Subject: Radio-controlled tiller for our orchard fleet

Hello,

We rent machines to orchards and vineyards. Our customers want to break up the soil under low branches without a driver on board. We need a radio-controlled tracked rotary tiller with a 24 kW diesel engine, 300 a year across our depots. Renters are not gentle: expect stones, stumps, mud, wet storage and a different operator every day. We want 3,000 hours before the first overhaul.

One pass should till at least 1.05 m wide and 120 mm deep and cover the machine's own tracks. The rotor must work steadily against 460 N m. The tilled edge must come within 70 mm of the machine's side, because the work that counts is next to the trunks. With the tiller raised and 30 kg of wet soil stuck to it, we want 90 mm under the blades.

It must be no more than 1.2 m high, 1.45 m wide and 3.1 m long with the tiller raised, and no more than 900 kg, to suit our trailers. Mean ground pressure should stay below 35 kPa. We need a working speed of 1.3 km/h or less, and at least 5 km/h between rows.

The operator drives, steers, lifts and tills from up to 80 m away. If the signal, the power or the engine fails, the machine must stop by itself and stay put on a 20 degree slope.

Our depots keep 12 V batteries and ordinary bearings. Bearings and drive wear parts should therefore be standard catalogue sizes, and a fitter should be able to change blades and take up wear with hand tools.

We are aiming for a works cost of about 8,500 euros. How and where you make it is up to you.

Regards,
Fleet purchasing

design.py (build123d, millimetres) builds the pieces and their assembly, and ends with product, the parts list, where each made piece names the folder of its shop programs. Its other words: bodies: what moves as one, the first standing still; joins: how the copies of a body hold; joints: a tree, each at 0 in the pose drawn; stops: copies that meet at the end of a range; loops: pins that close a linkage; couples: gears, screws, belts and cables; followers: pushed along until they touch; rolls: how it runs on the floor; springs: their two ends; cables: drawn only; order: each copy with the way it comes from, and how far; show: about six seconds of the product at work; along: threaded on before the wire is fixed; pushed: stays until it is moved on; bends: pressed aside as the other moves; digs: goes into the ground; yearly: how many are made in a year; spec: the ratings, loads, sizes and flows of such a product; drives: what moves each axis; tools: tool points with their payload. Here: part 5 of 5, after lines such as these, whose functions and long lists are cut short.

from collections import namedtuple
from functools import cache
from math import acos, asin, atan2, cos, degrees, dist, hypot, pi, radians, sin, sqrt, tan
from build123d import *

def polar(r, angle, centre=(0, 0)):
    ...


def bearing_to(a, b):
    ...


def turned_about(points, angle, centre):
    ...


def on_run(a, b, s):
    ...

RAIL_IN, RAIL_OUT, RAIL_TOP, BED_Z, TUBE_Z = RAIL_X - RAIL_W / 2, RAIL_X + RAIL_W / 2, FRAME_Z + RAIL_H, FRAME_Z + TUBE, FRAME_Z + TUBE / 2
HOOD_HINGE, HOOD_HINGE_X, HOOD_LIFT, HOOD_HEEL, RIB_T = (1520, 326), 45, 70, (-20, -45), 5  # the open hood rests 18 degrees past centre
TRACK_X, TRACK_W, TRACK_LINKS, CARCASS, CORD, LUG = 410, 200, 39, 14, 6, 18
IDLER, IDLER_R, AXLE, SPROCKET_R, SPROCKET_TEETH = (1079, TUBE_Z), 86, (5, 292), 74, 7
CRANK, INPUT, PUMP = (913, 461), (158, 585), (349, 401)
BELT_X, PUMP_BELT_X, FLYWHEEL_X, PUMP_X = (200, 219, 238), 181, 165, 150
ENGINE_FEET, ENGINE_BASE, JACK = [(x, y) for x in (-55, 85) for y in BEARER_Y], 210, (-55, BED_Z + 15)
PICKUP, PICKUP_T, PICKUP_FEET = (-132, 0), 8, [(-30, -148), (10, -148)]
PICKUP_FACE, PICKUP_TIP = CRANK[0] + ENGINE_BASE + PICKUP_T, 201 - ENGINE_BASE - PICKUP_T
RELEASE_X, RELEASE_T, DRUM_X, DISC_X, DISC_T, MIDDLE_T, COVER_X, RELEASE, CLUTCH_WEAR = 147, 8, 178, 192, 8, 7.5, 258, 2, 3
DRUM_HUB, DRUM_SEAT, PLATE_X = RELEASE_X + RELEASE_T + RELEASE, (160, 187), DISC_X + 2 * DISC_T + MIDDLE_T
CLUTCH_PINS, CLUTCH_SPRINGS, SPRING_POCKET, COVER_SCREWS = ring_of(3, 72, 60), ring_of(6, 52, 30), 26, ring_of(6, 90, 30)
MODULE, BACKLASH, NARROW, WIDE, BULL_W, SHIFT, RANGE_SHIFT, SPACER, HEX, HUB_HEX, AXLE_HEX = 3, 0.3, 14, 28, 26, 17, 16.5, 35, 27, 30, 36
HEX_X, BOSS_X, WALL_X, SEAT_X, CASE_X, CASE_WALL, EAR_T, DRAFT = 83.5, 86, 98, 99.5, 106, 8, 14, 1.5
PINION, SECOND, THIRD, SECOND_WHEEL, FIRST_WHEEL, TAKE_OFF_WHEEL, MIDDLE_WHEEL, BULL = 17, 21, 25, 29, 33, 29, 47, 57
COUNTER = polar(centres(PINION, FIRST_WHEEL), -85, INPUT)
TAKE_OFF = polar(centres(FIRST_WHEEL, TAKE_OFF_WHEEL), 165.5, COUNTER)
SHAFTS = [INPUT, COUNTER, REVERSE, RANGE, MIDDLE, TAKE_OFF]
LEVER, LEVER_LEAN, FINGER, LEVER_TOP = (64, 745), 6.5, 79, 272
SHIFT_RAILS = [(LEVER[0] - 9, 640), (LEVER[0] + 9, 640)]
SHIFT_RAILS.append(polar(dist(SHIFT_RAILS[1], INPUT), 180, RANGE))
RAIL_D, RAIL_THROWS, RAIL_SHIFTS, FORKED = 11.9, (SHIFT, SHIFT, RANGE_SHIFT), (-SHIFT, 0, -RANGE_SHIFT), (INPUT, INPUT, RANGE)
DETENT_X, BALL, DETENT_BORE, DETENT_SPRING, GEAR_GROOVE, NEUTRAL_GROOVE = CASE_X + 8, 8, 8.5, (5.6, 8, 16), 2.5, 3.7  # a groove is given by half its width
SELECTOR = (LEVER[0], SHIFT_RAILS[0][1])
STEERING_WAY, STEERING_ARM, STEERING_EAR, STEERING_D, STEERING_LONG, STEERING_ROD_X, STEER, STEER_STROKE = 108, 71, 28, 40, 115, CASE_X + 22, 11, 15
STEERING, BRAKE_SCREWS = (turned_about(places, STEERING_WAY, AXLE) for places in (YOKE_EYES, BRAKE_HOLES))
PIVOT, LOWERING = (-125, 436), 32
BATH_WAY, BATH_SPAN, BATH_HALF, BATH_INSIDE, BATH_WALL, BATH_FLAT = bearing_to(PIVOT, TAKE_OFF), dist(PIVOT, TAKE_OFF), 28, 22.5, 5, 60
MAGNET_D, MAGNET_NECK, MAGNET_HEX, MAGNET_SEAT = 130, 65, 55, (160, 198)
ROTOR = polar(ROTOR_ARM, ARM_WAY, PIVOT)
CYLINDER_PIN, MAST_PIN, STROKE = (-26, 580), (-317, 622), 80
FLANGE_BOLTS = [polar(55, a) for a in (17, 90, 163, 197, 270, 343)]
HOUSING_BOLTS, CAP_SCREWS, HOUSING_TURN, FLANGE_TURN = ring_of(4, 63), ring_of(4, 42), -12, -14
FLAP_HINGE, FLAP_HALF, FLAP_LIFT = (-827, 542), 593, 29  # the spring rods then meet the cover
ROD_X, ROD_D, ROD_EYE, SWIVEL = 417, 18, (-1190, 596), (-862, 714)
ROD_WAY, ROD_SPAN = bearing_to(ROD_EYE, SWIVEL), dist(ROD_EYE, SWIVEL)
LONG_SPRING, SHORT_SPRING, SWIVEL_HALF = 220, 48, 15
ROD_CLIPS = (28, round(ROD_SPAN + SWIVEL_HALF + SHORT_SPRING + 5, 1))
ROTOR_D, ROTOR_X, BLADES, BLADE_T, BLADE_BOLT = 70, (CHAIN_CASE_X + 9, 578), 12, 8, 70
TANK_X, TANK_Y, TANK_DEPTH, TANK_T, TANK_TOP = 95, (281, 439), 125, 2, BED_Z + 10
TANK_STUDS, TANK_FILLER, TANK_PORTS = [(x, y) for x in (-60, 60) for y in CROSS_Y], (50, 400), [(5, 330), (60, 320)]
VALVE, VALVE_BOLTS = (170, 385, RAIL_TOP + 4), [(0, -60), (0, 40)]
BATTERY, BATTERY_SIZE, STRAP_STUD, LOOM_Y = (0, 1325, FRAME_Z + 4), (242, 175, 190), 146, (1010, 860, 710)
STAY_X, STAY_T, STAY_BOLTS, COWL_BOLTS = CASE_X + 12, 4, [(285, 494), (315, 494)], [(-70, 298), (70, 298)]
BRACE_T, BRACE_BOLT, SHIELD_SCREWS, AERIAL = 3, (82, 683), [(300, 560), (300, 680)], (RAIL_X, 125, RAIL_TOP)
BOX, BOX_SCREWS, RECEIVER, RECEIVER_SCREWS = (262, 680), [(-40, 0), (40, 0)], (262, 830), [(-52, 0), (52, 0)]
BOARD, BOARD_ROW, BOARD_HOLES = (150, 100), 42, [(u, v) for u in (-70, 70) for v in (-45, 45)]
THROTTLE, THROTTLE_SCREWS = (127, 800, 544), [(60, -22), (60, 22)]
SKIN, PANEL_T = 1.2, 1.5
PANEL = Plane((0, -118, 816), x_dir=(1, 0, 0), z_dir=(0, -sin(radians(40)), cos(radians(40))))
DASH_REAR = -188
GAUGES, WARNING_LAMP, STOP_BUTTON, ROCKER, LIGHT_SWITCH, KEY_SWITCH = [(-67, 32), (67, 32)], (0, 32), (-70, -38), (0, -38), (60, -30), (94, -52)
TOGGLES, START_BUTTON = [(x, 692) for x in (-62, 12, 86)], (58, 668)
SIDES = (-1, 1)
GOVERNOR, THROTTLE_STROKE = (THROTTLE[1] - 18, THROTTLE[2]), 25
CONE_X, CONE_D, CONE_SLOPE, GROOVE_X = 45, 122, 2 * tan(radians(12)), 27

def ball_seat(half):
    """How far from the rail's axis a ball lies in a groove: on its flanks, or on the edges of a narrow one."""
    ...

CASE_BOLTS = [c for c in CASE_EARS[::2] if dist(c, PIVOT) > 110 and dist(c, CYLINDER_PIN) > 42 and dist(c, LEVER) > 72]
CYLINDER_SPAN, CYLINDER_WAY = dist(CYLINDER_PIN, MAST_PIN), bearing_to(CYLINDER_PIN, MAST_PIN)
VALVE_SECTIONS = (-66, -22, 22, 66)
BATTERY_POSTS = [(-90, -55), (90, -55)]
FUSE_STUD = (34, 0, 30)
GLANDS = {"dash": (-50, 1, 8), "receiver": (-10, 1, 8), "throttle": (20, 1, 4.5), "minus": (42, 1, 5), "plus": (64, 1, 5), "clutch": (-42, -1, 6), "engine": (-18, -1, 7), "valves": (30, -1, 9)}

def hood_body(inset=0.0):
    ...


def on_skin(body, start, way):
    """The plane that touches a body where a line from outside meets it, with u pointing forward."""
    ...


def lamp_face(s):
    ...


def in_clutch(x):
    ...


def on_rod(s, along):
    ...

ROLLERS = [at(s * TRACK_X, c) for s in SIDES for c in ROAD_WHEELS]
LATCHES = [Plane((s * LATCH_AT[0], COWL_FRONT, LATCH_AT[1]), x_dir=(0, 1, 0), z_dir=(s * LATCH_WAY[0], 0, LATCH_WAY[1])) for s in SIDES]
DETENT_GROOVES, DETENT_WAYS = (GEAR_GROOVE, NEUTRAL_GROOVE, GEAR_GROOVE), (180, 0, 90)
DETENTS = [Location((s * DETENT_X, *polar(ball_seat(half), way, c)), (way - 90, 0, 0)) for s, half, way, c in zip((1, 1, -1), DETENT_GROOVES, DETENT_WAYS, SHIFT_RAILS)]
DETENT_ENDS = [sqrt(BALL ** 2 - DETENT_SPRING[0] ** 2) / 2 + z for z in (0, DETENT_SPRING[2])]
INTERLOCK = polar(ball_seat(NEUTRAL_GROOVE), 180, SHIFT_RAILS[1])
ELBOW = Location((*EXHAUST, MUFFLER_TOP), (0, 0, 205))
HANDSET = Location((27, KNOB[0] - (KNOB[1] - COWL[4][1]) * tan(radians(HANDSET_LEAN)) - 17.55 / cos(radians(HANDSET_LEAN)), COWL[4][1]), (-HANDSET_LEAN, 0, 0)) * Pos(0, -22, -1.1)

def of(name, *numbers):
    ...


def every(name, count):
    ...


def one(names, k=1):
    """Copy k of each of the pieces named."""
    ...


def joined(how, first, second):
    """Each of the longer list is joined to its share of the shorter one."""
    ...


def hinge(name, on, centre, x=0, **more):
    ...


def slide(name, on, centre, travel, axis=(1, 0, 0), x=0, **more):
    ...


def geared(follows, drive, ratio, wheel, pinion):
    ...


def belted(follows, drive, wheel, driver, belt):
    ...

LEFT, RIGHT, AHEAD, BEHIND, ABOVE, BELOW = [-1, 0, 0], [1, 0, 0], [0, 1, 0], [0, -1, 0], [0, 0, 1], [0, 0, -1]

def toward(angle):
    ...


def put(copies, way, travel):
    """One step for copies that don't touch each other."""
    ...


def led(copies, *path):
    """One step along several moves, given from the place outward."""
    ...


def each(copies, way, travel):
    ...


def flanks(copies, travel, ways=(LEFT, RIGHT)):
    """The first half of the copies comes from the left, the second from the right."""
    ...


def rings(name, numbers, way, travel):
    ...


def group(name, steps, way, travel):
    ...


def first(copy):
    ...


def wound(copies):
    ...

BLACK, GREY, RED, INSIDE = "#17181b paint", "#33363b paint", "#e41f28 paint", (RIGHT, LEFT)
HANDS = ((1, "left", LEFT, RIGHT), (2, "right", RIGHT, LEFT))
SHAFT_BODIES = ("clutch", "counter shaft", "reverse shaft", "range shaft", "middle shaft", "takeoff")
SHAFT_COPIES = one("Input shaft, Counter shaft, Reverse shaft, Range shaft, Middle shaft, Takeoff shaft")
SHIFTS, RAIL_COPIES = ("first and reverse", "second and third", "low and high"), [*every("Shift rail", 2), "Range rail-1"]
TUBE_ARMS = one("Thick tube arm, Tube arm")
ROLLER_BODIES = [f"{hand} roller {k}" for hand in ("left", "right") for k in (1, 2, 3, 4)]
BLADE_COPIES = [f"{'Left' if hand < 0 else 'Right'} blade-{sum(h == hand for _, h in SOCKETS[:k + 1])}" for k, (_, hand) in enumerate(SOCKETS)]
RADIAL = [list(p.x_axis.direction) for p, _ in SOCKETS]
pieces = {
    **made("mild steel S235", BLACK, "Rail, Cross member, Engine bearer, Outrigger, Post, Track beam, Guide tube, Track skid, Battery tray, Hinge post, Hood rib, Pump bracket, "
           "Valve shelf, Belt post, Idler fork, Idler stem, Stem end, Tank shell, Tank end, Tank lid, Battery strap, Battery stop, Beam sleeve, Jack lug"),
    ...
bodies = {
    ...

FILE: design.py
    "engine": [*one("Flywheel, Crank pulley"), *every("Pulley screw", 3)],
    "pump": one("Pump shaft, Pump pulley, Pump washer, Pump nut"),
    # Declutched, the drum runs round the standing discs and input shaft; engaged, as here, they are one body
    "clutch": [*one("Clutch drum, Drum bearing, Middle plate, Clutch cover, Cover bearing, Wide pinion, Gear circlip"), *every("Friction disc", 2),
               *every("Clutch spring", 6), *every("Clutch screw", 6)],
    "pressure plate": [*one("Pressure plate, Release plate"), *every("Release sleeve", 3), *every("Sleeve screw", 3)],
    "declutch": ["Release piston-1"],
    "throttle": one("Throttle rod, Governor pin"),
    "counter shaft": ["Gear 33-1", "Gear 17-2", "Gear 29-1", "Gear 25-2", *every("Gear spacer", 2), *of("Gear circlip", 2, 3)],
    "loose gear": one("Loose gear, Gear bush"),
    "reverse shaft": ["Gear 17-3", "Gear 25-3", *of("Gear circlip", 4, 5, 6, 7)],
    "range shaft": ["Wide pinion-2", *of("Gear circlip", 8, 9)],
    "middle shaft": ["Wide pinion-3", "Middle gear-1", *of("Gear spacer", 3, 4), "Gear circlip-10"],
    # The driver board lets the tooth clutch in only at a standstill, with the main clutch open; engaged, as here, its halves are one body
    "takeoff": [*one("Takeoff gear, Takeoff circlip, Takeoff race, Tiller clutch, Clutch seal, Takeoff chain wheel, Wheel circlip"), "Gear circlip-11"],
    "first and reverse gear": ["Gear 17-1"], "second and third gear": ["Gear 21-1", "Gear 25-1"], "low and high gear": ["Range gear-1", "Gear 21-2"],
    "first and reverse": ["Shift rail-1", "Shift gate-1", *every("Long fork", 2)],
    "second and third": ["Shift rail-2", "Shift gate-2", *every("Short fork", 2)],
    "low and high": [*one("Range rail, Range knob"), "Short fork-3", *every("Rail clip", 2)],
    "interlock": ["Interlock ball-1"], **{f"detent {k}": [f"Detent ball-{k}"] for k in (1, 2, 3)},
    "gear lever": one("Gear lever, Knob, Lever ball"),
    "bull gear": ["Bull gear-1", *every("Dog pin", 3)],
    **{name: [f"Roller axle-{k}", *one("Roller race, Road wheel, Hub cap", k), *one("Roller race, Road wheel, Hub cap", k + 8)] for k, name in enumerate(ROLLER_BODIES, 1)},
    "lift": [*one("Long cross tube, Short cross tube, Thick tube arm, Tube arm, Tiller cover, Sealing cap, Mast pin, Rotor chain, Pivot housing, Pivot bearing, Wide chain bow"), "Pin nut-2", *of("Main bearing", 3, 4, 5, 6), *of("Main seal", 3, 4, 5),
             *(copy for name, count in (("Chain case screw", 3), ("Chain case nut", 6), ("Arm spacer", 4), ("Arm washer", 4), ("Tie bolt", 4), ("Arm bolt", 4), ("Cover bolt", 12), ("Flange bolt", 12), ("Flange nut", 12),
                                        ("Housing bolt", 8), ("Housing nut", 8), ("Cap screw", 8), ("Cover ear", 4), ("Shoe screw", 3), ("Case shoe", 2), ("Chain case dowel", 2), ("Pivot screw", 4)) for copy in every(name, count)),
             *(copy for k in (1, 2) for copy in one("Chain case, Chain case plug, Mast plate, Tube collar, Tube flange, Side plate, Cover rib, Bearing housing, Rotor seal, Rotor bearing, Bearing cap, Hinge pin, Hinge clip", k))],
    "lift cylinder": ["Lift cylinder-1"], "lift rod": ["Lift rod-1"],
    "pivot shaft": [*one("Pivot shaft, Pivot chain wheel, Small chain wheel, Pivot spacer, Pivot race, Pivot seal, Spacer seal"), "Gear circlip-12", *of("Main race", 3, 5)],
    "rotor": ["Rotor shaft-1", "Large chain wheel-1", *of("Main race", 4, 6), *BLADE_COPIES, *(copy for name in ("Blade socket", "Blade bolt", "Blade nut") for copy in every(name, 2 * BLADES)),
              *(copy for k in (1, 2) for copy in one("Rotor tube, Rotor hub, Rotor stub, Guard disc, Rotor race", k))],
    "flap": ["Flap-1", *every("Flap cheek", 2), *every("Flap ear", 4), *every("Eye bolt", 2), *every("Eye nut", 2)],
    "hood": [*one("Hood top, Hood mesh, Fuel trim, Water trim, Hood side left, Hood side right, Hood nose, Headlamp, Grille, Vent left, Vent right, Marker left, Marker right"), *every("Hood rib", 2), *every("Latch keeper", 2)],
    "handset": one("Handset, Handset back"),
}
for k, (name, shaft) in enumerate(zip(SHAFT_BODIES, SHAFT_COPIES), 1):
    bodies[name] += [shaft, *one("Shaft race, Shim", k), *one("Shaft race, Shim", k + 6) * (name != "takeoff")]
for k, hand, _, _ in HANDS:
    bodies |= {f"{hand} track": one("Half shaft, Track sprocket, Main race, Flange race, End washer, End bolt", k), f"{hand} sleeve": [f"Steering sleeve-{k}"],
               f"steer {hand}": [f"Steering yoke-{k}", *of("Steering rod", 2 * k - 1, 2 * k), *of("Yoke screw", 2 * k - 1, 2 * k)],
               f"{hand} idler": [*one("Idler, Idler circlip", k), *of("Idler bearing", 2 * k - 1, 2 * k)],
               f"{hand} rod": [*one("Spring rod, Rod eye, Long spring, Short spring", k), *of("Rod washer", k, k + 2), *of("Spring clip", k, k + 2)],
               f"{hand} swivel": [*one("Swivel, Spring sleeve", k), *of("Swivel pin", k, k + 2)], f"{hand} latch": [f"Latch loop-{k}"]}

# Frame and tiller are MIG welded, the skins TIG welded, the sliding gear pairs laser welded before hardening.
# Screws in tapped holes, hub caps and the pump's nut take threadlocker; the joints of the cases, and what is screwed into their walls, take sealant.
joins = [
    *(join for rail in every("Rail", 2) for join in joined("weld", [rail], [*every("Cross member", 2), *every("Engine bearer", 2), *one("Bumper, Battery tray")])),
    *joined("weld", every("Rail", 2), every("Outrigger", 6)), *joined("weld", every("Rail", 2), every("Tail plate", 2)), *joined("weld", every("Rail", 2), one("Belt post, Valve shelf")),
    *joined("weld", of("Outrigger", 1, 4), every("Axle plate", 2)),
    *joined("weld", of("Outrigger", 1, 4), of("Outrigger", 7, 8)), *joined("weld", of("Outrigger", 2, 3, 5, 6), every("Guide tube", 2)), *joined("weld", of("Outrigger", 7, 8), every("Track beam", 2)),
    *(join for a, m, b, n in (("Post", 4, "Guide tube", 2), ("Post", 4, "Track beam", 2), ("Guide end", 2, "Guide tube", 2), ("Track skid", 2, "Guide tube", 2), ("Bumper", 1, "Battery tray", 1),
                              ("Jack lug", 1, "Engine bearer", 1), ("Strap stud", 2, "Battery tray", 1), ("Exhaust nut", 1, "Exhaust elbow", 1),
                              ("Hinge post", 2, "Battery tray", 1), ("Gearbox mount", 2, "Cross member", 1), ("Pump bracket", 1, "Cross member", 2), ("Idler fork", 2, "Idler stem", 2), ("Stem end", 2, "Idler stem", 2),
                              ("Tank end", 2, "Tank shell", 1), ("Tank end", 2, "Tank lid", 1), ("Tank shell", 1, "Tank lid", 1), ("Long fork", 2, "Shift rail", 1), ("Shift gate", 2, "Shift rail", 2),
                              ("Cover rib", 2, "Tiller cover", 1), ("Cover ear", 4, "Tiller cover", 1), ("Flap cheek", 2, "Flap", 1), ("Flap ear", 4, "Flap", 1), ("Rod eye", 2, "Spring rod", 2),
                              ("Beam sleeve", 16, "Track beam", 2), ("Rotor hub", 2, "Rotor tube", 2), ("Rotor stub", 2, "Rotor tube", 2), ("Guard disc", 2, "Rotor tube", 2), ("Blade socket", 2 * BLADES, "Rotor tube", 2),
                              ("Spring sleeve", 2, "Swivel", 2), ("Battery stop", 2, "Battery tray", 1), ("Dash", 1, "Cowl", 1), ("Dash brace", 2, "Cowl", 1), ("Dash brace", 2, "Dash", 1),
                              ("Latch", 2, "Cowl", 1), ("Latch keeper", 2, "Hood top", 1), ("Hood rib", 2, "Hood nose", 1), ("Hood nose", 1, "Hood top", 1), ("Hood mesh", 1, "Hood top", 1))
      for join in joined("weld", every(a, m), every(b, n))),
    *joined("weld", every("Tank stud", 4), every("Cross member", 2) * 2), *joined("weld", [*every("Loom clip", 3), "Aerial stud-1"], ["Rail-2"]), *joined("weld", every("Cowl nut", 2), one("Cowl stay left, Cowl stay right")),
    *joined("weld", every("Short fork", 3), ["Shift rail-2", *RAIL_COPIES[1:]]), *joined("weld", every("Gear 21", 2), ["Gear 25-1", "Range gear-1"]),
    *(join for copies in (TUBE_ARMS, every("Tube collar", 2), every("Tube flange", 2)) for join in joined("weld", copies, one("Long cross tube, Short cross tube"))),
    *(join for copy in one("Hood top, Hood nose") for join in joined("weld", [copy], one("Hood side left, Hood side right"))),
    *(join for k in (0, 8) for a, b in (("Roller bearing", "Roller hanger"), ("Roller race", "Roller axle")) for join in joined("press", every(a, 16)[k:k + 8], every(b, 8))),
    *joined("press", every("Idler bearing", 4), every("Idler", 2)), *joined("press", [*every("Shaft race", 11), "Takeoff race-1"], SHAFT_COPIES * 2),
    *(join for copies in ([*every("Shaft bearing", 11), "Takeoff bearing-1"], every("Main bearing", 2), every("Main seal", 2)) for join in joined("press", copies, one("Gear case left, Gear case right"))),
    *joined("press", ["Main seal-6", "Rail seal-2"], ["Gear case right-1"]),
    *joined("press", one("Shaft seal, Rail seal, Drum race, Pivot race"), one("Clutch quill, Range block, Clutch quill, Pivot shaft")),
    *joined("press", one("Clutch seal, Pivot seal, Spacer seal"), one("Tiller clutch, Pivot shaft, Pivot spacer")),  # the V-rings are stretched on
    *joined("press", every("Main race", 6), [*every("Half shaft", 2), *one("Pivot shaft, Rotor shaft") * 2]),
    *joined("press", every("Flange race", 2), every("Half shaft", 2)),  # slid on loose, then drawn tight all round by the nut of its adapter sleeve
    *joined("press", of("Main bearing", 3, 4, 5, 6), every("Chain case", 2)), *joined("press", ["Sealing cap-1", *of("Main seal", 3, 4, 5)], every("Chain case", 2)),
    *(join for a, m, b, n in (("Rotor bearing", 2, "Bearing housing", 2), ("Rotor seal", 2, "Bearing housing", 2), ("Rotor race", 2, "Rotor stub", 2), ("Case dowel", 2, "Gear case left", 1),
                              ("Dog pin", 3, "Bull gear", 1), ("Gear bush", 1, "Loose gear", 1), ("Drum bearing", 1, "Clutch drum", 1),
                              ("Chain case dowel", 2, "Chain case", 1), ("Cover bearing", 1, "Clutch cover", 1), ("Cover bearing", 1, "Input shaft", 1))
      for join in joined("press", every(a, m), every(b, n))),
    *joined("press", every("Swivel pin", 4), every("Swivel", 2) * 2),
    ["Chain bow-1", "Chain pan-1", "rests"],  # it lies between two ribs, under its chain
    ["Fuse-1", "Battery-1", "press"],  # pushed on the tapered post and pinched by its own screw
    ["Throttle rod-1", "Governor pin-1", "press"],  # the rod's eye is clipped on the pin
    # Only the rocker snaps in; ring nuts behind the sheet hold the other controls
    *joined("snap", one("Voltmeter, Temperature gauge, Warning lamp, Stop button, Rocker switch, Light switch, Key switch"), ["Panel-1"]),
    *joined("snap", [*every("Toggle switch", 3), "Start button-1"], ["Dash-1"]), *joined("clamp", every("Hood buffer", 2), ["Bumper-1"]), *joined("clamp", every("Spring clip", 4), every("Spring rod", 2) * 2),
    *joined("glue", one("Headlamp, Grille, Vent left, Marker left, Vent right, Marker right"), one("Hood nose, Hood side left, Hood side right")),  # bedded in polyurethane
    *joined("glue", ["Lever boot-1"], one("Gear case left, Gear case right")), *joined("glue", one("Fuel trim, Water trim"), ["Hood top-1"]),
]

# The idlers, the engine and the pump slide to tension tracks and belts, and are then locked by their screws; they stand with the frame
joints = [
    hinge("engine", "frame", CRANK, -70), hinge("pump", "frame", PUMP, -PUMP_X + 15), hinge("bull gear", "frame", AXLE), hinge("loose gear", "frame", COUNTER, HEX_X - WIDE / 2),
    *(hinge(name, "frame", c) for name, c in zip(SHAFT_BODIES, SHAFTS)),
    slide("declutch", "frame", INPUT, (0, RELEASE), LEFT, -130), slide("pressure plate", "clutch", INPUT, (0, RELEASE), LEFT, -PLATE_X),
    slide("throttle", "frame", (THROTTLE[1] + 30, THROTTLE[2]), (0, THROTTLE_STROKE), AHEAD, THROTTLE[0] + 12),
    # The interlock frees the second rail only while the first stands in neutral
    *(slide(name, "frame", c, (-throw - x, throw - x), holds_by=[f"Detent ball-{k}", rail], **{"after": {SHIFTS[0]: SHIFT, SHIFTS[0] + " gear": SHIFT}} if k == 2 else {})
      for k, (name, rail, c, throw, x) in enumerate(zip(SHIFTS, RAIL_COPIES, SHIFT_RAILS, RAIL_THROWS, RAIL_SHIFTS), 1)),
    *(slide(name + " gear", on, c, (-throw - x, throw - x)) for name, on, c, throw, x in zip(SHIFTS, ("clutch", "clutch", "range shaft"), FORKED, RAIL_THROWS, RAIL_SHIFTS)),
    *(slide(f"detent {k}", "frame", tuple(p.position)[1:], (0, (RAIL_D + BALL) / 2 - ball_seat(half)) if k > 1 else
            [r - ball_seat(half) for r in (ball_seat(NEUTRAL_GROOVE), (RAIL_D + BALL) / 2)], toward(way), p.position.X) for k, (p, half, way) in enumerate(zip(DETENTS, DETENT_GROOVES, DETENT_WAYS), 1)),
    slide("interlock", "frame", INTERLOCK, (0, 2 * (INTERLOCK[0] - SELECTOR[0])), BEHIND, DETENT_X),
    hinge("gear lever", "frame", LEVER, axis=BEHIND, range=[0, 25]),  # a ball, which in neutral also rocks across into the second rail's gate
    *(hinge(name, "frame", tuple(p.position)[1:], p.position.X) for name, p in zip(ROLLER_BODIES, ROLLERS)),
    hinge("lift", "frame", PIVOT, range=[0, LOWERING]), hinge("lift cylinder", "frame", CYLINDER_PIN, range=[0, 25]), slide("lift rod", "lift cylinder", on_run(CYLINDER_PIN, MAST_PIN, 200), (0, STROKE), toward(CYLINDER_WAY)),
    hinge("pivot shaft", "lift", PIVOT), hinge("rotor", "lift", ROTOR),
    hinge("flap", "lift", FLAP_HINGE, axis=LEFT, range=[0, FLAP_LIFT], holds_by="load"),
    hinge("hood", "frame", HOOD_HINGE, axis=LEFT, range=[0, HOOD_LIFT], after={"left latch": 70, "right latch": 70}, holds_by="hand"),
    slide("handset", "frame", tuple(HANDSET.position)[1:], (0, 200), ABOVE, HANDSET.position.X, loose=True),
]
for (k, hand, out, _), latch in zip(HANDS, LATCHES):
    s = out[0]
    joints += [hinge(f"{hand} track", "frame", AXLE, s * TRACK_X), hinge(f"{hand} idler", "frame", IDLER, s * TRACK_X),
               slide(f"steer {hand}", "frame", STEERING[0], (0, STEER), out, s * (CASE_X + 10)), slide(f"{hand} sleeve", f"{hand} track", AXLE, (0, STEER), out, s * CONE_X),
               hinge(f"{hand} rod", "flap", ROD_EYE, s * ROD_X, range=[-10, 10]), slide(f"{hand} swivel", f"{hand} rod", SWIVEL, (-108, 0), toward(ROD_WAY), s * ROD_X),
               # The latch's toggle lever, which frees the loop, is drawn in one with its base
               hinge(f"{hand} latch", "frame", (), at=list(latch.from_local_coords((-22, 0, 8))), axis=list(-latch.y_dir), range=[0, 70], holds_by=one("Latch, Latch loop", k))]

# The train as it stands in first gear, low range; the other gears mesh when they are slid in
couples = [
    belted("clutch", "engine", "Clutch drum-1", "Crank pulley-1", "Drive belt-1"), belted("pump", "engine", "Pump pulley-1", "Crank pulley-1", "Pump belt-1"),
    geared("counter shaft", "clutch", -PINION / FIRST_WHEEL, "Gear 33-1", "Gear 17-1"), geared("reverse shaft", "counter shaft", -FIRST_WHEEL / PINION, "Gear 17-3", "Gear 33-1"),
    geared("range shaft", "counter shaft", -PINION / FIRST_WHEEL, "Range gear-1", "Gear 17-2"), geared("middle shaft", "range shaft", -PINION / MIDDLE_WHEEL, "Middle gear-1", "Wide pinion-2"),
    geared("bull gear", "middle shaft", -PINION / BULL, "Bull gear-1", "Wide pinion-3"),
    geared("loose gear", "clutch", -PINION / FIRST_WHEEL, "Loose gear-1", "Wide pinion-1"), geared("takeoff", "loose gear", -FIRST_WHEEL / TAKE_OFF_WHEEL, "Takeoff gear-1", "Loose gear-1"),
    # Dogs, yokes and the range fork carry their mates along one to one; they are no gears
    geared("low and high gear", "low and high", 1, "Range gear-1", "Short fork-3"),
    *(geared(f"{hand} track", "bull gear", 1, f"Steering sleeve-{k}", "Dog pin-1") for k, hand, _, _ in HANDS),
    *(geared(f"{hand} sleeve", f"steer {hand}", 1, *one("Steering sleeve, Steering yoke", k)) for k, hand, _, _ in HANDS),
    *(belted(f"{hand} idler", f"{hand} track", *one("Idler, Track sprocket, Track", k)) for k, hand, _, _ in HANDS),
    *(belted(f"{hand} roller {n}", f"{hand} track", f"Road wheel-{4 * k - 4 + n}", *one("Track sprocket, Track", k)) for k, hand, _, _ in HANDS for n in (1, 2, 3, 4)),
    belted("pivot shaft", "takeoff", "Pivot chain wheel-1", "Takeoff chain wheel-1", "Takeoff chain-1"), belted("rotor", "pivot shaft", "Large chain wheel-1", "Small chain wheel-1", "Rotor chain-1"),
]


def frame_steps():
    steps = first("Rail-1") + put([*every("Cross member", 2), *every("Engine bearer", 2)], ABOVE, 80) + put(["Rail-2"], RIGHT, 50) + put(["Bumper-1"], AHEAD, 50) + put(["Battery tray-1"], BELOW, 30)
    steps += flanks(every("Outrigger", 6), 40) + flanks(every("Axle plate", 2), 60) + flanks(of("Outrigger", 7, 8), 40) + flanks(every("Guide tube", 2), 40) + put(every("Post", 4), BELOW, 40) + put(every("Track beam", 2), BELOW, 40)
    steps += put([*every("Guide end", 2), *every("Track skid", 2), *every("Hinge post", 2), *every("Battery stop", 2), *every("Gearbox mount", 2), "Belt post-1"], ABOVE, 100)
    steps += put(["Jack lug-1", *every("Tank stud", 4), *every("Strap stud", 2), *every("Loom clip", 3), "Aerial stud-1"], ABOVE, 100)
    return steps + put(every("Beam sleeve", 16), BELOW, 70) + put(one("Pump bracket, Valve shelf"), ABOVE, 200) + put(every("Tail plate", 2), BEHIND, 100)


def running_gear_steps():
    steps = put(every("Roller hanger", 8), BELOW, 50) + put(every("Hanger bolt", 16), BELOW, 110)
    steps += led(every("Hanger nut", 8), (0, 0, 20), (-150, 0, 0)) + led(every("Hanger nut", 16)[8:], (0, 0, 20), (150, 0, 0))
    steps += rings("Roller", range(1, 9), LEFT, 60) + put(every("Roller axle", 8), RIGHT, 150) + rings("Roller", range(9, 17), RIGHT, 90) + flanks(every("Road wheel", 16), 80) + flanks(every("Hub cap", 16), 30)
    for k, hand, out, inward in HANDS:
        wheel = first(f"Idler-{k}") + rings("Idler", (2 * k - 1, 2 * k), out, 50) + put([f"Idler circlip-{k}"], out, 20) + flanks(of("Idler spacer", k, k + 2), 30)
        fork = first(f"Idler stem-{k}") + put([f"Stem end-{k}"], BEHIND, 20) + put([f"Idler fork-{k}"], AHEAD, 20) + group(f"{hand} idler wheel", wheel, AHEAD, 130)
        fork += put([f"Idler axle-{k}"], out, 120) + put([f"Idler nut-{k}"], inward, 30)
        steps += group(f"{hand} tensioner", fork, AHEAD, 260) + group(f"{hand} screw", first(f"Tension screw-{k}") + put([f"Tension nut-{k}"], AHEAD, 100), BEHIND, 90)
    return steps


def case_half_steps(k, hand, out, inward):
    """Bearings, brake, steering clutch and half-shaft go into a half of the gear case."""
    rollers, seals = (every("Shaft bearing", 6), ["Main seal-1"]) if k == 1 else ([*every("Shaft bearing", 11)[6:], "Takeoff bearing-1"], [*of("Main seal", 2, 6), "Rail seal-2"])
    steps = first(f"Gear case {hand}-1") + put(rollers, inward, 120) + rings("Main", [k], inward, 120) + put(seals, out, 20)
    two, four = (2 * k - 1, 2 * k), range(4 * k - 3, 4 * k + 1)
    steps += put([f"Brake ring-{k}"], inward, 100) + put(of("Brake screw", *four), out, 50)
    steps += [step for n in two for step in put(one("Steering cylinder, Steering rod", n), out, 90)] + put(of("Steering screw", *four), out, 70)
    steps += group(f"{hand} steering clutch", first(f"Steering sleeve-{k}") + put([f"Steering yoke-{k}"], toward(STEERING_WAY + 90), 70), inward, 90)
    return steps + put(of("Yoke screw", *two), inward, 70) + put([f"Half shaft-{k}"], inward, 450)


def selector(k, forks, gears):
    steps = first(RAIL_COPIES[k - 1]) + put(forks[:1], LEFT, 160) + each(forks[1:], RIGHT, 220) + put([f"Shift gate-{k}"], ABOVE, 30) * (k < 3)
    steps += put(every("Rail clip", 2), AHEAD, 30) * (k == 3) + group("lever", first("Gear lever-1") + put(["Lever ball-1"], toward(270 - LEVER_LEAN), 20), ABOVE, 40) * (k == 1)
    way = toward(bearing_to(SHIFT_RAILS[k - 1], FORKED[k - 1]))
    steps += group(f"cluster {k}", first(gears[0]) + put(gears[1:], RIGHT, 20), way, 90) if gears[1:] else put(gears, way, 90)
    return group(f"selector {k}", steps, RIGHT, 320)


def gearbox_steps():
    stack = lambda names: each(names.split(", "), RIGHT, 260)
    steps = case_half_steps(*HANDS[0]) + put(every("Case dowel", 2), RIGHT, 30)
    for k, (name, shaft) in enumerate(zip(SHAFT_BODIES, SHAFT_COPIES), 1):
        steps += group(f"{name} with its ring", first(shaft) + each(one("Shim, Shaft race", k), LEFT, 200), RIGHT, 300)
    steps += group("bull gear", first("Bull gear-1") + put(every("Dog pin", 3), RIGHT, 50), RIGHT, 180) + put(of("Gear circlip", 2, 4), RIGHT, 260)
    steps += stack("Gear 33-1, Gear 17-3, Gear circlip-5, Gear circlip-6, Gear 17-2, Gear spacer-1, Gear spacer-3, Gear spacer-4, Wide pinion-3")
    steps += selector(1, every("Long fork", 2), ["Gear 17-1"]) + selector(3, ["Short fork-3"], ["Range gear-1", "Gear 21-2"]) + stack("Gear 25-3, Gear circlip-7, Gear 29-1, Gear spacer-2")
    steps += selector(2, every("Short fork", 2), one("Gear 21, Gear 25"))
    steps += stack("Gear 25-2, Gear circlip-3, Gear circlip-8, Wide pinion-2, Gear circlip-9, Middle gear-1, Gear circlip-10, Gear circlip-1, Takeoff circlip-1, Wide pinion-1, Takeoff gear-1")
    steps += group("loose gear", first("Loose gear-1") + put(["Gear bush-1"], RIGHT, 30), RIGHT, 120)
    steps += put(every("Shim", 11)[6:], RIGHT, 90) + put([*every("Shaft race", 11)[6:], "Takeoff race-1"], RIGHT, 130)
    steps += group("right half", case_half_steps(*HANDS[1]), RIGHT, 220) + put(every("Case screw", len(CASE_BOLTS)), RIGHT, 40)
    steps += put(one("Range block, Rail cap"), LEFT, 110) + put(["Selector block-1"], RIGHT, 40) + flanks(every("Selector screw", 4), 70) + put([*every("Block screw", 2), "Rail seal-1"], LEFT, 70)
    steps += led(["Interlock ball-1"], (0, SELECTOR[0] - INTERLOCK[0], 0), (0, 0, 40)) + put(["Interlock plug-1"], ABOVE, 40)
    for k, way in enumerate(DETENT_WAYS, 1):
        steps += each(one("Detent ball, Detent spring, Detent screw", k), toward(way), 40)
    steps += put(one("Oil plug, Range knob, Sight cover"), LEFT, 40) + put(every("Sight screw", 3), LEFT, 30) + put(["Breather-1"], RIGHT, 30) + put(["Drain plug-1"], BELOW, 30) + put(["Lever boot-1"], toward(90 - LEVER_LEAN), 280)
    steps += group("quill", first("Clutch quill-1") + put(["Shaft seal-1"], RIGHT, 20), LEFT, 190)
    steps += put(one("Release cylinder, Release piston"), LEFT, 190) + put(every("Release screw", 3), LEFT, 70) + put(["Release plate-1"], LEFT, 130)
    steps += group("drum", first("Clutch drum-1") + rings("Drum", [1], LEFT, 110), LEFT, 120) + put(["Drum circlip-1"], LEFT, 100)
    steps += put(every("Release sleeve", 3), LEFT, 100) + each(["Friction disc-1", "Middle plate-1", "Friction disc-2", "Pressure plate-1"], LEFT, 100) + put(every("Sleeve screw", 3), LEFT, 100)
    steps += put(every("Clutch spring", 6), LEFT, 80) + group("clutch cover", first("Clutch cover-1") + put(["Cover bearing-1"], RIGHT, 30), LEFT, 30) + put(every("Clutch screw", 6), LEFT, 50)
    steps += put(one("Clutch coil, Tiller clutch"), RIGHT, 110) + put(every("Coil screw", 2), RIGHT, 70) + each(["Gear circlip-11", "Clutch seal-1"], RIGHT, 70)
    steps += put(one("Chain pan, Takeoff chain wheel"), RIGHT, 100) + led(["Wheel circlip-1"], (10.5, 0, 0), (0, *polar(100, BATH_WAY + 90)))
    steps += put(every("Pan spacer", 2), toward(BATH_WAY - 90), 22) + put(every("Pan bolt", 2), RIGHT, 110)
    return steps + led(["Chain bow-1"], *((0, *polar(far, BATH_WAY + way)) for far, way in ((6, 94), (78, 175), (110, 90)))) + put(["Pan plug-1"], LEFT, 25)


def hub_steps(k, wheel, way):
    """A wheel sits on the hexagon at a shaft's end, held by washer and bolt."""
    return each([wheel, *one("End washer, End bolt", k)], way, 50)


def tiller_steps():
    halves = [first(f"Chain case-{k}") + rings("Main", (2 * k + 1, 2 * k + 2), inward, 75) + put(seals, out, 20)
              for (k, _, out, inward), seals in zip(HANDS, (["Sealing cap-1", "Main seal-3"], of("Main seal", 4, 5)))]
    steps = halves[0] + put(one("Pivot shaft, Rotor shaft"), RIGHT, 145)
    steps += put(one("Small chain wheel, Large chain wheel"), RIGHT, 290) + wound(["Rotor chain-1"]) + put(["Wide chain bow-1", *every("Chain case dowel", 2)], RIGHT, 80) + group("right chain case", halves[1], RIGHT, 250)
    steps += flanks(every("Case shoe", 2), 40) + put([*every("Chain case screw", 3), *every("Shoe screw", 3)], RIGHT, 70) + put(every("Chain case nut", 6), LEFT, 40)
    steps += flanks(every("Mast plate", 2), 170) + flanks(every("Chain case plug", 2), 30) + each(one("Pivot seal, Pivot chain wheel, Pivot spacer, Spacer seal"), RIGHT, 100)
    steps += group("pivot bearing", first("Pivot housing-1") + rings("Pivot", [1], RIGHT, 30), RIGHT, 40) + put(["Gear circlip-12", *of("Arm spacer", 3, 4)], RIGHT, 170) + put(of("Arm washer", 3, 4), LEFT, 30)
    for (k, hand, out, inward), tube in zip(HANDS, one("Long cross tube, Short cross tube")):
        steps += group(f"{hand} cross tube", first(tube) + put([TUBE_ARMS[k - 1]], inward, 30) + each(one("Tube collar, Tube flange", k), out, 310), out, 40)
        mine = range(BLADES * (k - 1), BLADES * k)
        rotor = first(f"Rotor tube-{k}") + put([f"Rotor hub-{k}"], inward, 80) + put([f"Rotor stub-{k}"], out, 40) + [step for n in mine for step in put([f"Blade socket-{n + 1}"], RADIAL[n], 40)]
        for n in mine:
            rotor += put([f"Guard disc-{k}"], out, 70) * (n == mine[0]) + put([BLADE_COPIES[n]], RADIAL[n], 70)
        rotor += [step for n in mine for step in put([f"Blade nut-{n + 1}"], RADIAL[n], 45)] + put([f"Blade bolt-{n + 1}" for n in mine], inward, 35)
        steps += group(f"{hand} rotor", rotor, out, 80)
    steps += put(of("Tie bolt", 3, 4), LEFT, 155) + put(of("Arm bolt", 3, 4), RIGHT, 40) + put(every("Pivot screw", 4), RIGHT, 30)
    steps += group("cover", first("Tiller cover-1") + put(every("Cover rib", 2), BELOW, 40) + put(every("Cover ear", 4), toward(138), 40), toward(110), 300)
    for k, hand, out, inward in HANDS:
        four = range(4 * k - 3, 4 * k + 1)
        plate = first(f"Side plate-{k}") + put([f"Bearing housing-{k}"], out, 30) + put(of("Housing bolt", *four), out, 50) + put([f"Rotor seal-{k}", *of("Housing nut", *four)], inward, 30)
        steps += group(f"{hand} side", plate, out, 60) + rings("Rotor", [k], out, 40) + put([f"Bearing cap-{k}"], out, 20) + put(of("Cap screw", *four), out, 40)
    steps += flanks(every("Cover bolt", 12), 30) + flanks(every("Flange bolt", 12), 50)
    steps += [step for k, c in enumerate(turned_about(FLANGE_BOLTS, FLANGE_TURN, (0, 0)) * 2) for step in led([f"Flange nut-{k + 1}"], (20 if k < 6 else -20, 0, 0), (0, *c))]
    steps += group("flap", first("Flap-1") + flanks(every("Flap cheek", 2), 30) + put(every("Flap ear", 4), ABOVE, 30), toward(190), 200) + flanks(every("Hinge pin", 2), 40) + put(every("Hinge clip", 2), AHEAD, 25)
    for k, hand, _, _ in HANDS:
        rod = first(f"Rod eye-{k}") + put([f"Spring rod-{k}"], toward(ROD_WAY), 20) + put([f"Spring clip-{k}"], LEFT, 60) + each(one("Rod washer, Long spring", k), toward(ROD_WAY), 420)
        rod += group(f"{hand} swivel block", first(f"Swivel-{k}") + put([f"Spring sleeve-{k}"], toward(ROD_WAY + 180), 20), toward(ROD_WAY), 200) + put([f"Short spring-{k}"], toward(ROD_WAY), 80)
        steps += group(f"{hand} spring rod", rod + put([f"Rod washer-{k + 2}"], toward(ROD_WAY), 30) + put([f"Spring clip-{k + 2}"], LEFT, 60), ABOVE, 80)
    return steps + flanks(every("Swivel pin", 4), 40) + put(every("Eye bolt", 2), LEFT, 100) + put(every("Eye nut", 2), RIGHT, 30)


def body_steps():
    square = list(PANEL.z_dir)
    cowl = first("Cowl-1") + put(["Dash-1"], BEHIND, 40) + put(every("Dash brace", 2), toward(-45), 100)
    cowl += [step for k, p in enumerate(LATCHES, 1) for step in put(one("Latch, Latch loop", k), p.z_dir, 30)]
    cowl += put(["Panel-1"], square, 30) + put(every("Panel screw", 4), square, 30) + put(one("Voltmeter, Temperature gauge, Warning lamp, Stop button, Rocker switch, Light switch, Key switch"), square, 70)
    cowl += put([*every("Toggle switch", 3), "Start button-1"], BEHIND, 50)
    hood = first("Hood top-1") + flanks(one("Hood side left, Hood side right"), 60) + put(["Hood nose-1"], [0, 1, -0.3], 100) + put(every("Hood rib", 2), BEHIND, 40) + put(every("Latch keeper", 2), ABOVE, 50)
    hood += put(["Hood mesh-1"], BELOW, 30) + put(one("Fuel trim, Water trim"), ABOVE, 20) + put(one("Headlamp, Grille"), AHEAD, 150) + flanks(one("Vent left, Marker left, Vent right, Marker right"), 60)
    shield = put(["Heat shield-1"], LEFT, 20) + put(every("Shield screw", 2), LEFT, 20)
    steps = [step for k, hand, _, _ in HANDS for step in group(f"{hand} stay", first(f"Cowl stay {hand}-1") + put([f"Cowl nut-{k}"], BELOW, 20) + shield * (k == 1), ABOVE, 400)]
    steps += flanks(every("Stay bolt", 4), 20) + put(one("Control box, Receiver"), RIGHT, 60) + put(every("Box screw", 4), RIGHT, 60) + put(["Driver board-1"], RIGHT, 60)
    steps += put(every("Board screw", 4), RIGHT, 60) + put(["Control lid-1"], RIGHT, 30) + group("cowl", cowl, toward(90 - LEVER_LEAN), 450)
    steps += put([*every("Cowl washer", 2), "Aerial-1"], ABOVE, 220) + put(every("Cowl screw", 2), ABOVE, 220)
    steps += [step for k, s in enumerate(SIDES, 1) for step in led([f"Brace bolt-{k}"], (s * 130, 0, 0), (0, -100, 0), (0, 0, -130))]
    steps += put(["Knob-1"], toward(90 - LEVER_LEAN), 30) + group("exhaust", first("Exhaust elbow-1") + put(["Exhaust nut-1"], -ELBOW.y_axis.direction, 15), ABOVE, 110)
    steps += put(["Exhaust screw-1"], -ELBOW.y_axis.direction, 15) + put(every("Hood buffer", 2), ABOVE, 30) + group("hood", hood, ABOVE, 620)
    steps[-1]["aside"] = {loop: [0, -55, 30] for loop in every("Latch loop", 2)}
    for k, s in enumerate(SIDES, 1):  # a fitter puts the pins in with the hood held open
        steps += led([f"Hood pin-{k}"], (-s * 30, 0, 0), (0, -82, 0), (s * 135, 0, 0), (0, -318, 0), (s * 160, 0, 60))
    return steps + put(every("Hood clip", 2), BEHIND, 20) + put(one("Handset, Handset back"), ABOVE, 200)


# "Wound": the endless tracks and belts are laid on with their tensioners slack, and the chains are closed by their connecting links
order = [
    *frame_steps(), *running_gear_steps(),
    *group("oil tank", first("Tank shell-1") + flanks(every("Tank end", 2), 20) + put(["Tank lid-1"], ABOVE, 20) + put(["Filler cap-1", *every("Tank union", 2)], ABOVE, 130), ABOVE, 330), *put(every("Tank nut", 4), ABOVE, 30),
    *flanks(every("Pivot saddle", 2), 60), *flanks(every("Saddle bolt", 4), 50, INSIDE), *group("gearbox", gearbox_steps(), ABOVE, 330), *flanks(every("Mount bolt", 6), 30),
    *rings("Flange", [1], LEFT, 190), *rings("Flange", [2], RIGHT, 190), *flanks(every("Flange bearing bolt", 8), 60), *flanks(every("Flange bearing nut", 8), 30, INSIDE),
    *hub_steps(1, "Track sprocket-1", LEFT), *hub_steps(2, "Track sprocket-2", RIGHT), *wound(every("Track", 2)),
    *put(one("Pump, Pump shaft"), RIGHT, 60), *put(every("Slot washer", 2), LEFT, 40), *put(every("Pump screw", 2), LEFT, 40), *each(one("Pump pulley, Pump washer, Pump nut"), LEFT, 60),
    *led(["Valve bank-1"], (30, 0, 0), (0, 0, 250)), *put(every("Valve screw", 2), BELOW, 80),
    *put(one("Engine, Flywheel, Fuel tank, Water hopper, Muffler, Air cleaner, Starter, Governor pin"), ABOVE, 500),
    *put(every("Engine washer", 4), BELOW, 90), *put(every("Engine bolt", 4), BELOW, 90), *group("jack", first("Jack screw-1") + put(["Jack nut-1"], AHEAD, 60), BEHIND, 60),
    *put(["Pickup plate-1"], AHEAD, 60), *put(every("Pickup screw", 2), AHEAD, 40), *each(one("Speed pickup, Pickup nut"), AHEAD, 70),
    *put(one("Throttle actuator, Throttle rod"), RIGHT, 60), *put(every("Throttle screw", 2), RIGHT, 50), *put(["Crank pulley-1"], LEFT, 40), *put(every("Pulley screw", 3), LEFT, 120),
    *wound(["Pump belt-1", *every("Drive belt", 3)]), *flanks(every("Keeper washer", 2), 20), *put(["Keeper bolt-1"], LEFT, 80), *put(["Keeper nut-1"], RIGHT, 70),
    *flanks(every("Hood stop", 2), 25), *flanks(every("Stop nut", 2), 15, INSIDE),
    *put(["Battery-1"], ABOVE, 200), *put(["Battery strap-1"], ABOVE, 220), *put(["Fuse-1", *every("Strap nut", 2)], ABOVE, 80),
    {"group": "tiller", "steps": tiller_steps()}, {"put": ["@tiller"], "path": [[0, -1, 10], [0, -10, 35], [0, -300, 0]]},
    *put(every("Pivot cap", 2), ABOVE, 50), *put([*every("Cap bolt", 4), *every("Grease nipple", 2)], ABOVE, 70), *wound(["Takeoff chain-1"]),
    *put(["Chain lid-1"], toward(BATH_WAY + 90), 110), *put(every("Lid screw", 2), toward(BATH_WAY + 90), 40),
    *put(one("Arm spacer, Arm washer"), ABOVE, 80), *put(one("Arm spacer, Arm washer", 2), BELOW, 80), *put(every("Tie bolt", 2), LEFT, 155), *put(every("Arm bolt", 2), RIGHT, 70),
    *put(one("Lift cylinder, Lift rod"), toward(130), 120), *put(one("Cylinder pin, Mast pin"), LEFT, 130), *put(every("Pin nut", 2), RIGHT, 25),
    *body_steps(),
]


def cable(d, finish, *points):
    """Through points (x, y, z) of the frame, or (x, y, z, body)."""
    places = [Vector(*p[:3]) for p in points]
    legs = [(b - a).normalized() for a, b in zip(places, places[1:])]
    ways = [(a + b).normalized() for a, b in zip(legs[:1] + legs, legs + legs[-1:])]
    return {"d": d, "finish": finish, "through": [[(*p, "frame")[3], list(place), list(way)] for p, place, way in zip(points, places, ways)]}


def behind_panel(place, side, deep=35):
    """A terminal of a panel part, and the point from which its wire leaves."""
    return [tuple(PANEL.from_local_coords((place[0] + side, place[1], PANEL_T - z))) for z in (deep, deep + 35)]


def behind_dash(place, side, deep=19):
    return [(place[0] + side, DASH_REAR + y, place[1]) for y in (deep, deep + 30)]


def from_board(name, u):
    """From a terminal at u along the board's edge out through its gland."""
    along, s, _ = GLANDS[name]
    return [(STAY_X + 13, BOX[0] + u, BOX[1] + s * BOARD_ROW), *((STAY_X + 28, BOX[0] + along, BOX[1] + s * (BOARD[1] / 2 + z)) for z in (8, 14, 27, 33))]


def steering_port(s, k, way):
    """A port near the end of a steering cylinder, and the point from which its hose leaves."""
    return [(s * (CASE_X + STEERING_LONG - 15), *polar(STEERING_D / 2 + r, way, STEERING[k])) for r in (0, 22)]

def on_cylinder(along, x):
    return (x, *on_run(CYLINDER_PIN, MAST_PIN, along), "lift cylinder")


def along_rail(x):
    return [(x - 25, 1215, 420), (x - 12, 1100, 340), *((x, y, RAIL_TOP + 14) for y in LOOM_Y), (x, 610, 345), (x, 505, 470), (x - 30, 400, 640)]


def valve_port(section, z):
    return [(x, VALVE[1] + VALVE_SECTIONS[section] - back, z) for x, back in ((VALVE[0] + 35, 0), (VALVE[0] + 62 + 12 * section, 45))]


def valve_plug(section, side=0):
    return [(VALVE[0] + 47, VALVE[1] + VALVE_SECTIONS[section] + side, VALVE[2] + z) for z in (118, 150)]


#   Starter, 250 A: 35 mm2 from the plus post; 35 mm2 from the minus post to the engine, which is the return of starter and senders.
#   Controls, 20 A at most, 4 mm2: 30 A fuse on the plus post - key switch - stop button - the driver board's 32 A terminal - minus post. Each cable has a gland of its own.
#   The stop button takes the supply off the board: the fuel solenoid drops, the tiller clutch opens and the check valve holds the tiller. The dead steering valves
#   vent their cylinders, whose springs uncouple and brake both tracks; they stay so without oil or current, which is the parking brake. The dead clutch valve declutches.
#   Receiver: 12 cores to the board, and a coaxial lead to its aerial. Its contacts open when the signal is lost, to the same end.
#   Board outputs, each a 35 A MOSFET with a flyback diode: raise, lower, release left, release right, main clutch (valve coils of 2.2 A, one loom of 10 cores),
#   tiller clutch (4.6 A, 2 cores), fuel solenoid and starter relay (1 A each, 4 cores, with 2 more for the speed pickup, whose lead joins them at the starter). An H-bridge runs the throttle's actuator up and down (0.8 A, 2 cores).
#   Engine failure: when the speed pickup's pulses come slower than at idle, or not at all, the board cuts both brake valves.
#   Start interlock: the board blocks the starter while a brake is released or the tiller clutch is on, so that cranking moves nothing, whatever gear is in.
#   Tiller interlock: the board holds the tooth clutch's coil off until main clutch, starter and both brake releases have been off for about 6 s, and its two halves stand.
#   Once it is in, it stays in until it is switched off; the main clutch then runs the rotor up.
#   Behind the key switch, with a return lead to the engine: voltmeter, coolant gauge and its sender, oil lamp and its pressure switch; 10 A rocker - light switch - headlamp - markers.
#   Dash, 8 cores to a terminal of its own: the first toggle feeds either the receiver or the hand controls, never both. By hand the fuel is on and the tracks stay braked;
#   the other two toggles, sprung to their middles, work lift and throttle, and the button the starter.
# Oil, 11 L/min: tank - pump - valve bank - tank. The pump charges the accumulator to 14 MPa and then runs unloaded.
#   From the bank to both ends of the lift cylinder, the two pairs of steering cylinders and, reduced to 3.2 MPa, the release cylinder.
WIRE, LIVE, HOSE = "black rubber", "red rubber", "#1c1c1e rubber"
PLUS, MINUS = ((BATTERY[0] + x, BATTERY[1] + y, BATTERY[2] + BATTERY_SIZE[2] + 18) for x, y in BATTERY_POSTS[::-1])
LAMP_BACKS = [tuple(lamp_face(s).offset(-24).origin) for s in SIDES]
cables = [
    cable(11, LIVE, PLUS, (100, 1235, 500), (112, 1160, 490), (58, 1135, 483)),
    cable(11, WIRE, MINUS, (-85, 1225, 490), (-65, 1208, 410), (-60, 1180, 335), (-60, CRANK[0] + ENGINE_BASE, 315)),
    cable(5, LIVE, (PLUS[0] + FUSE_STUD[0], PLUS[1], PLUS[2] + 12), (155, 1250, 490), *along_rail(228), (190, 200, 800), (130, 20, 740), *behind_panel(KEY_SWITCH, 5)[::-1]),
    cable(5, WIRE, MINUS, (0, 1250, 490), (150, 1232, 470), *along_rail(236), (190, 345, 780), (165, 308, 785), *from_board("minus", 51)[::-1]),
    cable(5, LIVE, *behind_panel(KEY_SWITCH, -5), *behind_panel(STOP_BUTTON, 5)[::-1]),
    cable(5, LIVE, *behind_panel(STOP_BUTTON, -5), (90, -20, 745), (180, 120, 785), (185, 280, 800), (160, 324, 790), *from_board("plus", 60)[::-1]),
    cable(8, WIRE, (STAY_X + 22, RECEIVER[0] - 44, RECEIVER[1]), (STAY_X + 26, 196, 815), (STAY_X + 28, 225, 786), *from_board("receiver", -10)[::-1]),
    cable(5, WIRE, (STAY_X + 54, RECEIVER[0] + 14, RECEIVER[1]), (215, 250, 790), (232, 215, 560), (215, 175, 345), (AERIAL[0], AERIAL[1] + 11, AERIAL[2] + 15)),
    cable(8, WIRE, *behind_dash(TOGGLES[2], 3), (92, -90, 718), (125, -40, 726), (165, 130, 770), (150, 195, 785), *from_board("dash", -50)[::-1]),
    *(cable(4, WIRE, *behind_dash(a, 3), *behind_dash(b, -3)[::-1]) for a, b in zip(TOGGLES, TOGGLES[1:])),
    cable(4, WIRE, *behind_dash(START_BUTTON, 0, 25), *behind_dash(TOGGLES[2], 0)[::-1]),
    *(cable(4, WIRE, *behind_panel(*a), *behind_panel(*b)[::-1]) for a, b in (
        ((KEY_SWITCH, 0), (GAUGES[1], 12, 42)), ((GAUGES[1], -12, 42), (WARNING_LAMP, 5)), ((WARNING_LAMP, -5), (GAUGES[0], 0, 42)), ((STOP_BUTTON, 5), (ROCKER, -4, 30)), ((ROCKER, 4, 30), (LIGHT_SWITCH, -5)))),
    cable(3, WIRE, *behind_panel(GAUGES[1], 0, 42), (70, 100, 835), (60, 500, 830), (60, 610, 760), (60, 648, 750)),
    cable(4, WIRE, *behind_panel(GAUGES[1], 20, 42), (80, 100, 835), (72, 500, 825), (70, 600, 680), (66, 625, 561)),
    cable(3, WIRE, *behind_panel(WARNING_LAMP, 0), (62, 100, 835), (50, 480, 820), (40, 610, 600), (40, 640, 561)),
    cable(6, WIRE, *behind_panel(LIGHT_SWITCH, 5), (135, 20, 755), (200, 200, 808), *along_rail(245)[::-1], (185, 1400, 340), (110, 1470, 330), (100, 1455, 450, "hood"), (85, 1440, 560, "hood"), (*LAMP_BACKS[1], "hood")),
    *(cable(4, WIRE, (*back, "hood"), (s * 110, 1440, 560, "hood"), (s * 170, 1386, 480, "hood"), (*on_skin(hood_body(), (s * 400, 1386, 476), (-s, 0, 0)).origin, "hood")) for s, back in zip(SIDES, LAMP_BACKS)),
    cable(9, WIRE, *from_board("valves", 30), (175, 305, 540), *valve_plug(0, -6)[::-1]),
    *(cable(6, WIRE, *valve_plug(k, 6), *valve_plug(k + 1, 0)[::-1]) for k in range(3)),
    cable(6, WIRE, *from_board("clutch", 6), (140, 205, 565), (122, 175, 552), (CASE_X + 10, TAKE_OFF[0] + MAGNET_D / 2, TAKE_OFF[1])),
    cable(7, WIRE, *from_board("engine", -6), (175, 270, 565), (215, 480, 505), (215, 720, 500), (185, 1040, 520), (100, 1128, 505), (40, 1135, 498)),
    cable(4, WIRE, (25, 1135, 507), (18, 1138, 527), (-50, 1160, 535), (-118, 1196, 520), (PICKUP[0], 1208, 490), (PICKUP[0], 1198, 466), (PICKUP[0], PICKUP_FACE + 42, CRANK[1] + PICKUP[1])),
    cable(4.5, WIRE, *from_board("throttle", 24), (172, 290, 778), (192, 335, 750), (195, 400, 600), (215, 480, 520), (205, 740, 530), (170, 880, 545), (THROTTLE[0] + 22, 885, THROTTLE[2])),
    cable(20, HOSE, (*TANK_PORTS[0], TANK_TOP + 26), (4, 332, 350), (-5, 338, 374), (-18, 343, 388), (-36, 348, 398), (100 - PUMP_X, *PUMP)),
    cable(16, HOSE, (-85, PUMP[0] + 40, PUMP[1]), (-70, 445, 398), (40, 462, 370), (105, 455, 342), (VALVE[0] - 35, 455, 342)),
    cable(16, HOSE, (*TANK_PORTS[1], TANK_TOP + 26), (61, 322, 347), (72, 332, 373), (95, 348, 391), (122, 360, 395), (VALVE[0] - 24, VALVE[1] + VALVE_SECTIONS[1], 394)),
    cable(14, HOSE, *valve_port(0, 354), (226, 215, 450), (228, 130, 590), (222, 30, 642), (150, -60, 622), on_cylinder(60, 75), on_cylinder(60, 42)),
    cable(14, HOSE, *valve_port(0, 332), (246, 200, 440), (246, 120, 565), (240, 10, 600), (185, -150, 585), on_cylinder(205, 80), on_cylinder(205, 42)),
    cable(11, HOSE, *valve_port(1, 322), (252, 270, 326), (235, 215, 335), (200, 130, 350), *steering_port(1, 0, 0)[::-1]),
    cable(11, HOSE, *valve_port(2, 345), (262, 200, 470), (258, 100, 620), (200, 0, 660), (40, -45, 650), (-120, -60, 590), (-200, -45, 460), *steering_port(-1, 0, 100)[::-1]),
    *(cable(11, HOSE, *steering_port(s, 0, 205), (s * (CASE_X + STEERING_LONG - 15), *polar(STEERING_ARM + 8, STEERING_WAY + 90, AXLE)), *steering_port(s, 1, 190)[::-1]) for s in SIDES),
    cable(11, HOSE, (VALVE[0] - 35, 430, 358), (95, 420, 400), (20, 330, 600), (-70, 215, 690), (-126, 165, 665), (-CASE_X - 24, INPUT[0], INPUT[1] + 38)),
]

product = {
    "name": "Remote-controlled tracked rotary tiller",
    "yearly": 300,
    "pieces": pieces, "bodies": bodies, "joins": joins, "joints": joints, "couples": couples, "order": order, "cables": cables,
    "drives": [
        {"joint": "engine", "by": one("Engine, Flywheel"), "rated": 104, "peak": 118, "speed": 13200},
        {"joint": "lift", "by": one("Lift cylinder, Lift rod"), "rated": 2000, "peak": 2300, "speed": 12, "brake": True},  # the brake is a pilot check valve
        {"joint": "declutch", "by": one("Release cylinder, Release piston"), "rated": 4200, "peak": 4500, "speed": 10},
        {"joint": "throttle", "by": one("Throttle actuator, Throttle rod"), "rated": 60, "peak": 100, "speed": 15},
        *({"joint": f"steer {hand}", "by": one("Steering cylinder, Steering rod", 2 * k - 1), "rated": 3800, "peak": 5800, "speed": 150} for k, hand, _, _ in HANDS)],
    "loops": [{"between": [SHIFTS[0], "gear lever"], "type": "slot", "at": [0, *polar(-FINGER, 90 - LEVER_LEAN, LEVER)], "axis": AHEAD, "along": ABOVE},
              {"between": ["lift rod", "lift"], "at": [0, *MAST_PIN], "axis": RIGHT}, *({"between": [f"{hand} swivel", "lift"], "at": [out[0] * ROD_X, *SWIVEL], "axis": RIGHT} for _, hand, out, _ in HANDS)],
    "followers": [
        {"joint": "pressure plate", "between": one("Release plate, Release piston"), "toward": -1},
        *({"joint": name + " gear", "between": [gear, *every(fork, 2)], "pushed": True} for name, gear, fork in zip(SHIFTS, one("Gear 17, Gear 21"), ("Long fork", "Short fork"))),
        *({"joint": f"detent {k}", "between": [f"Detent ball-{k}", rail], "toward": -1} for k, rail in enumerate(RAIL_COPIES, 1)),
        {"joint": "interlock", "between": ["Interlock ball-1", *every("Shift rail", 2)], "pushed": True}],
    "stops": [{"joint": "hood", "at": HOOD_LIFT, "between": one("Hood rib, Hood stop")}, {"joint": "pressure plate", "at": RELEASE, "between": one("Release plate, Clutch drum")},
              *({"joint": f"steer {hand}", "at": STEER, "between": one("Steering sleeve, Brake ring", k)} for k, hand, _, _ in HANDS)],
    # The short springs carry the hanging flap and go slack as it rises; they ride on their rods
    "springs": [*({"copy": f"Clutch spring-{k}", "from": ["pressure plate", list((in_clutch(PLATE_X + 7) * Pos(*c)).position)], "to": ["clutch", list((in_clutch(COVER_X + 3) * Pos(*c)).position)]}
                  for k, c in enumerate(CLUTCH_SPRINGS, 1)),
                *({"copy": f"Detent spring-{k}", "from": [f"detent {k}", list((p * Pos(0, 0, DETENT_ENDS[0])).position)], "to": ["frame", list((p * Pos(0, 0, DETENT_ENDS[1])).position)]}
                  for k, p in enumerate(DETENTS, 1)),
                *({"copy": f"Long spring-{k}", "from": [f"{hand} rod", list(on_rod(out[0], ROD_CLIPS[0] + 5).position)], "to": [f"{hand} swivel", list(on_rod(out[0], ROD_CLIPS[0] + 5 + LONG_SPRING).position)]}
                  for k, hand, out, _ in HANDS)],
    "bends": [one("Lever boot, Gear lever")],
    # The sprockets drive, and the road wheels run on the tracks, which lie on the ground
    "rolls": {"along": AHEAD, "wheels": [[ROLLER_BODIES[k - 1], f"Road wheel-{k}"] for k in (1, 4, 5, 8)], "driven_by": ROLLER_BODIES[0]},
    "digs": [*BLADE_COPIES, *every("Side plate", 2), "Flap-1", *every("Flap cheek", 2), *every("Case shoe", 2)],
    "show": [{"move": {"engine": -4000, "throttle": THROTTLE_STROKE}, "seconds": 1.5}, {"move": {"engine": -12000, "lift": 28, "flap": 22}, "seconds": 2, "steady": True},
             {"move": {"engine": -24000}, "seconds": 2.5, "steady": True}, {"move": {"lift": 0, "flap": 0, "declutch": RELEASE, "steer left": STEER, "steer right": STEER}, "seconds": 1.5}],
    "tools": [{"on": "Rotor shaft-1", "at": [0, *ROTOR], "payload_kg": 30}],  # soil that clings to the tiller
    "spec": {"grams": 700000,
             "volts": 12, "watts": 250, "loads": [{"joint": "rotor", "newton_metres": 460}]},
}
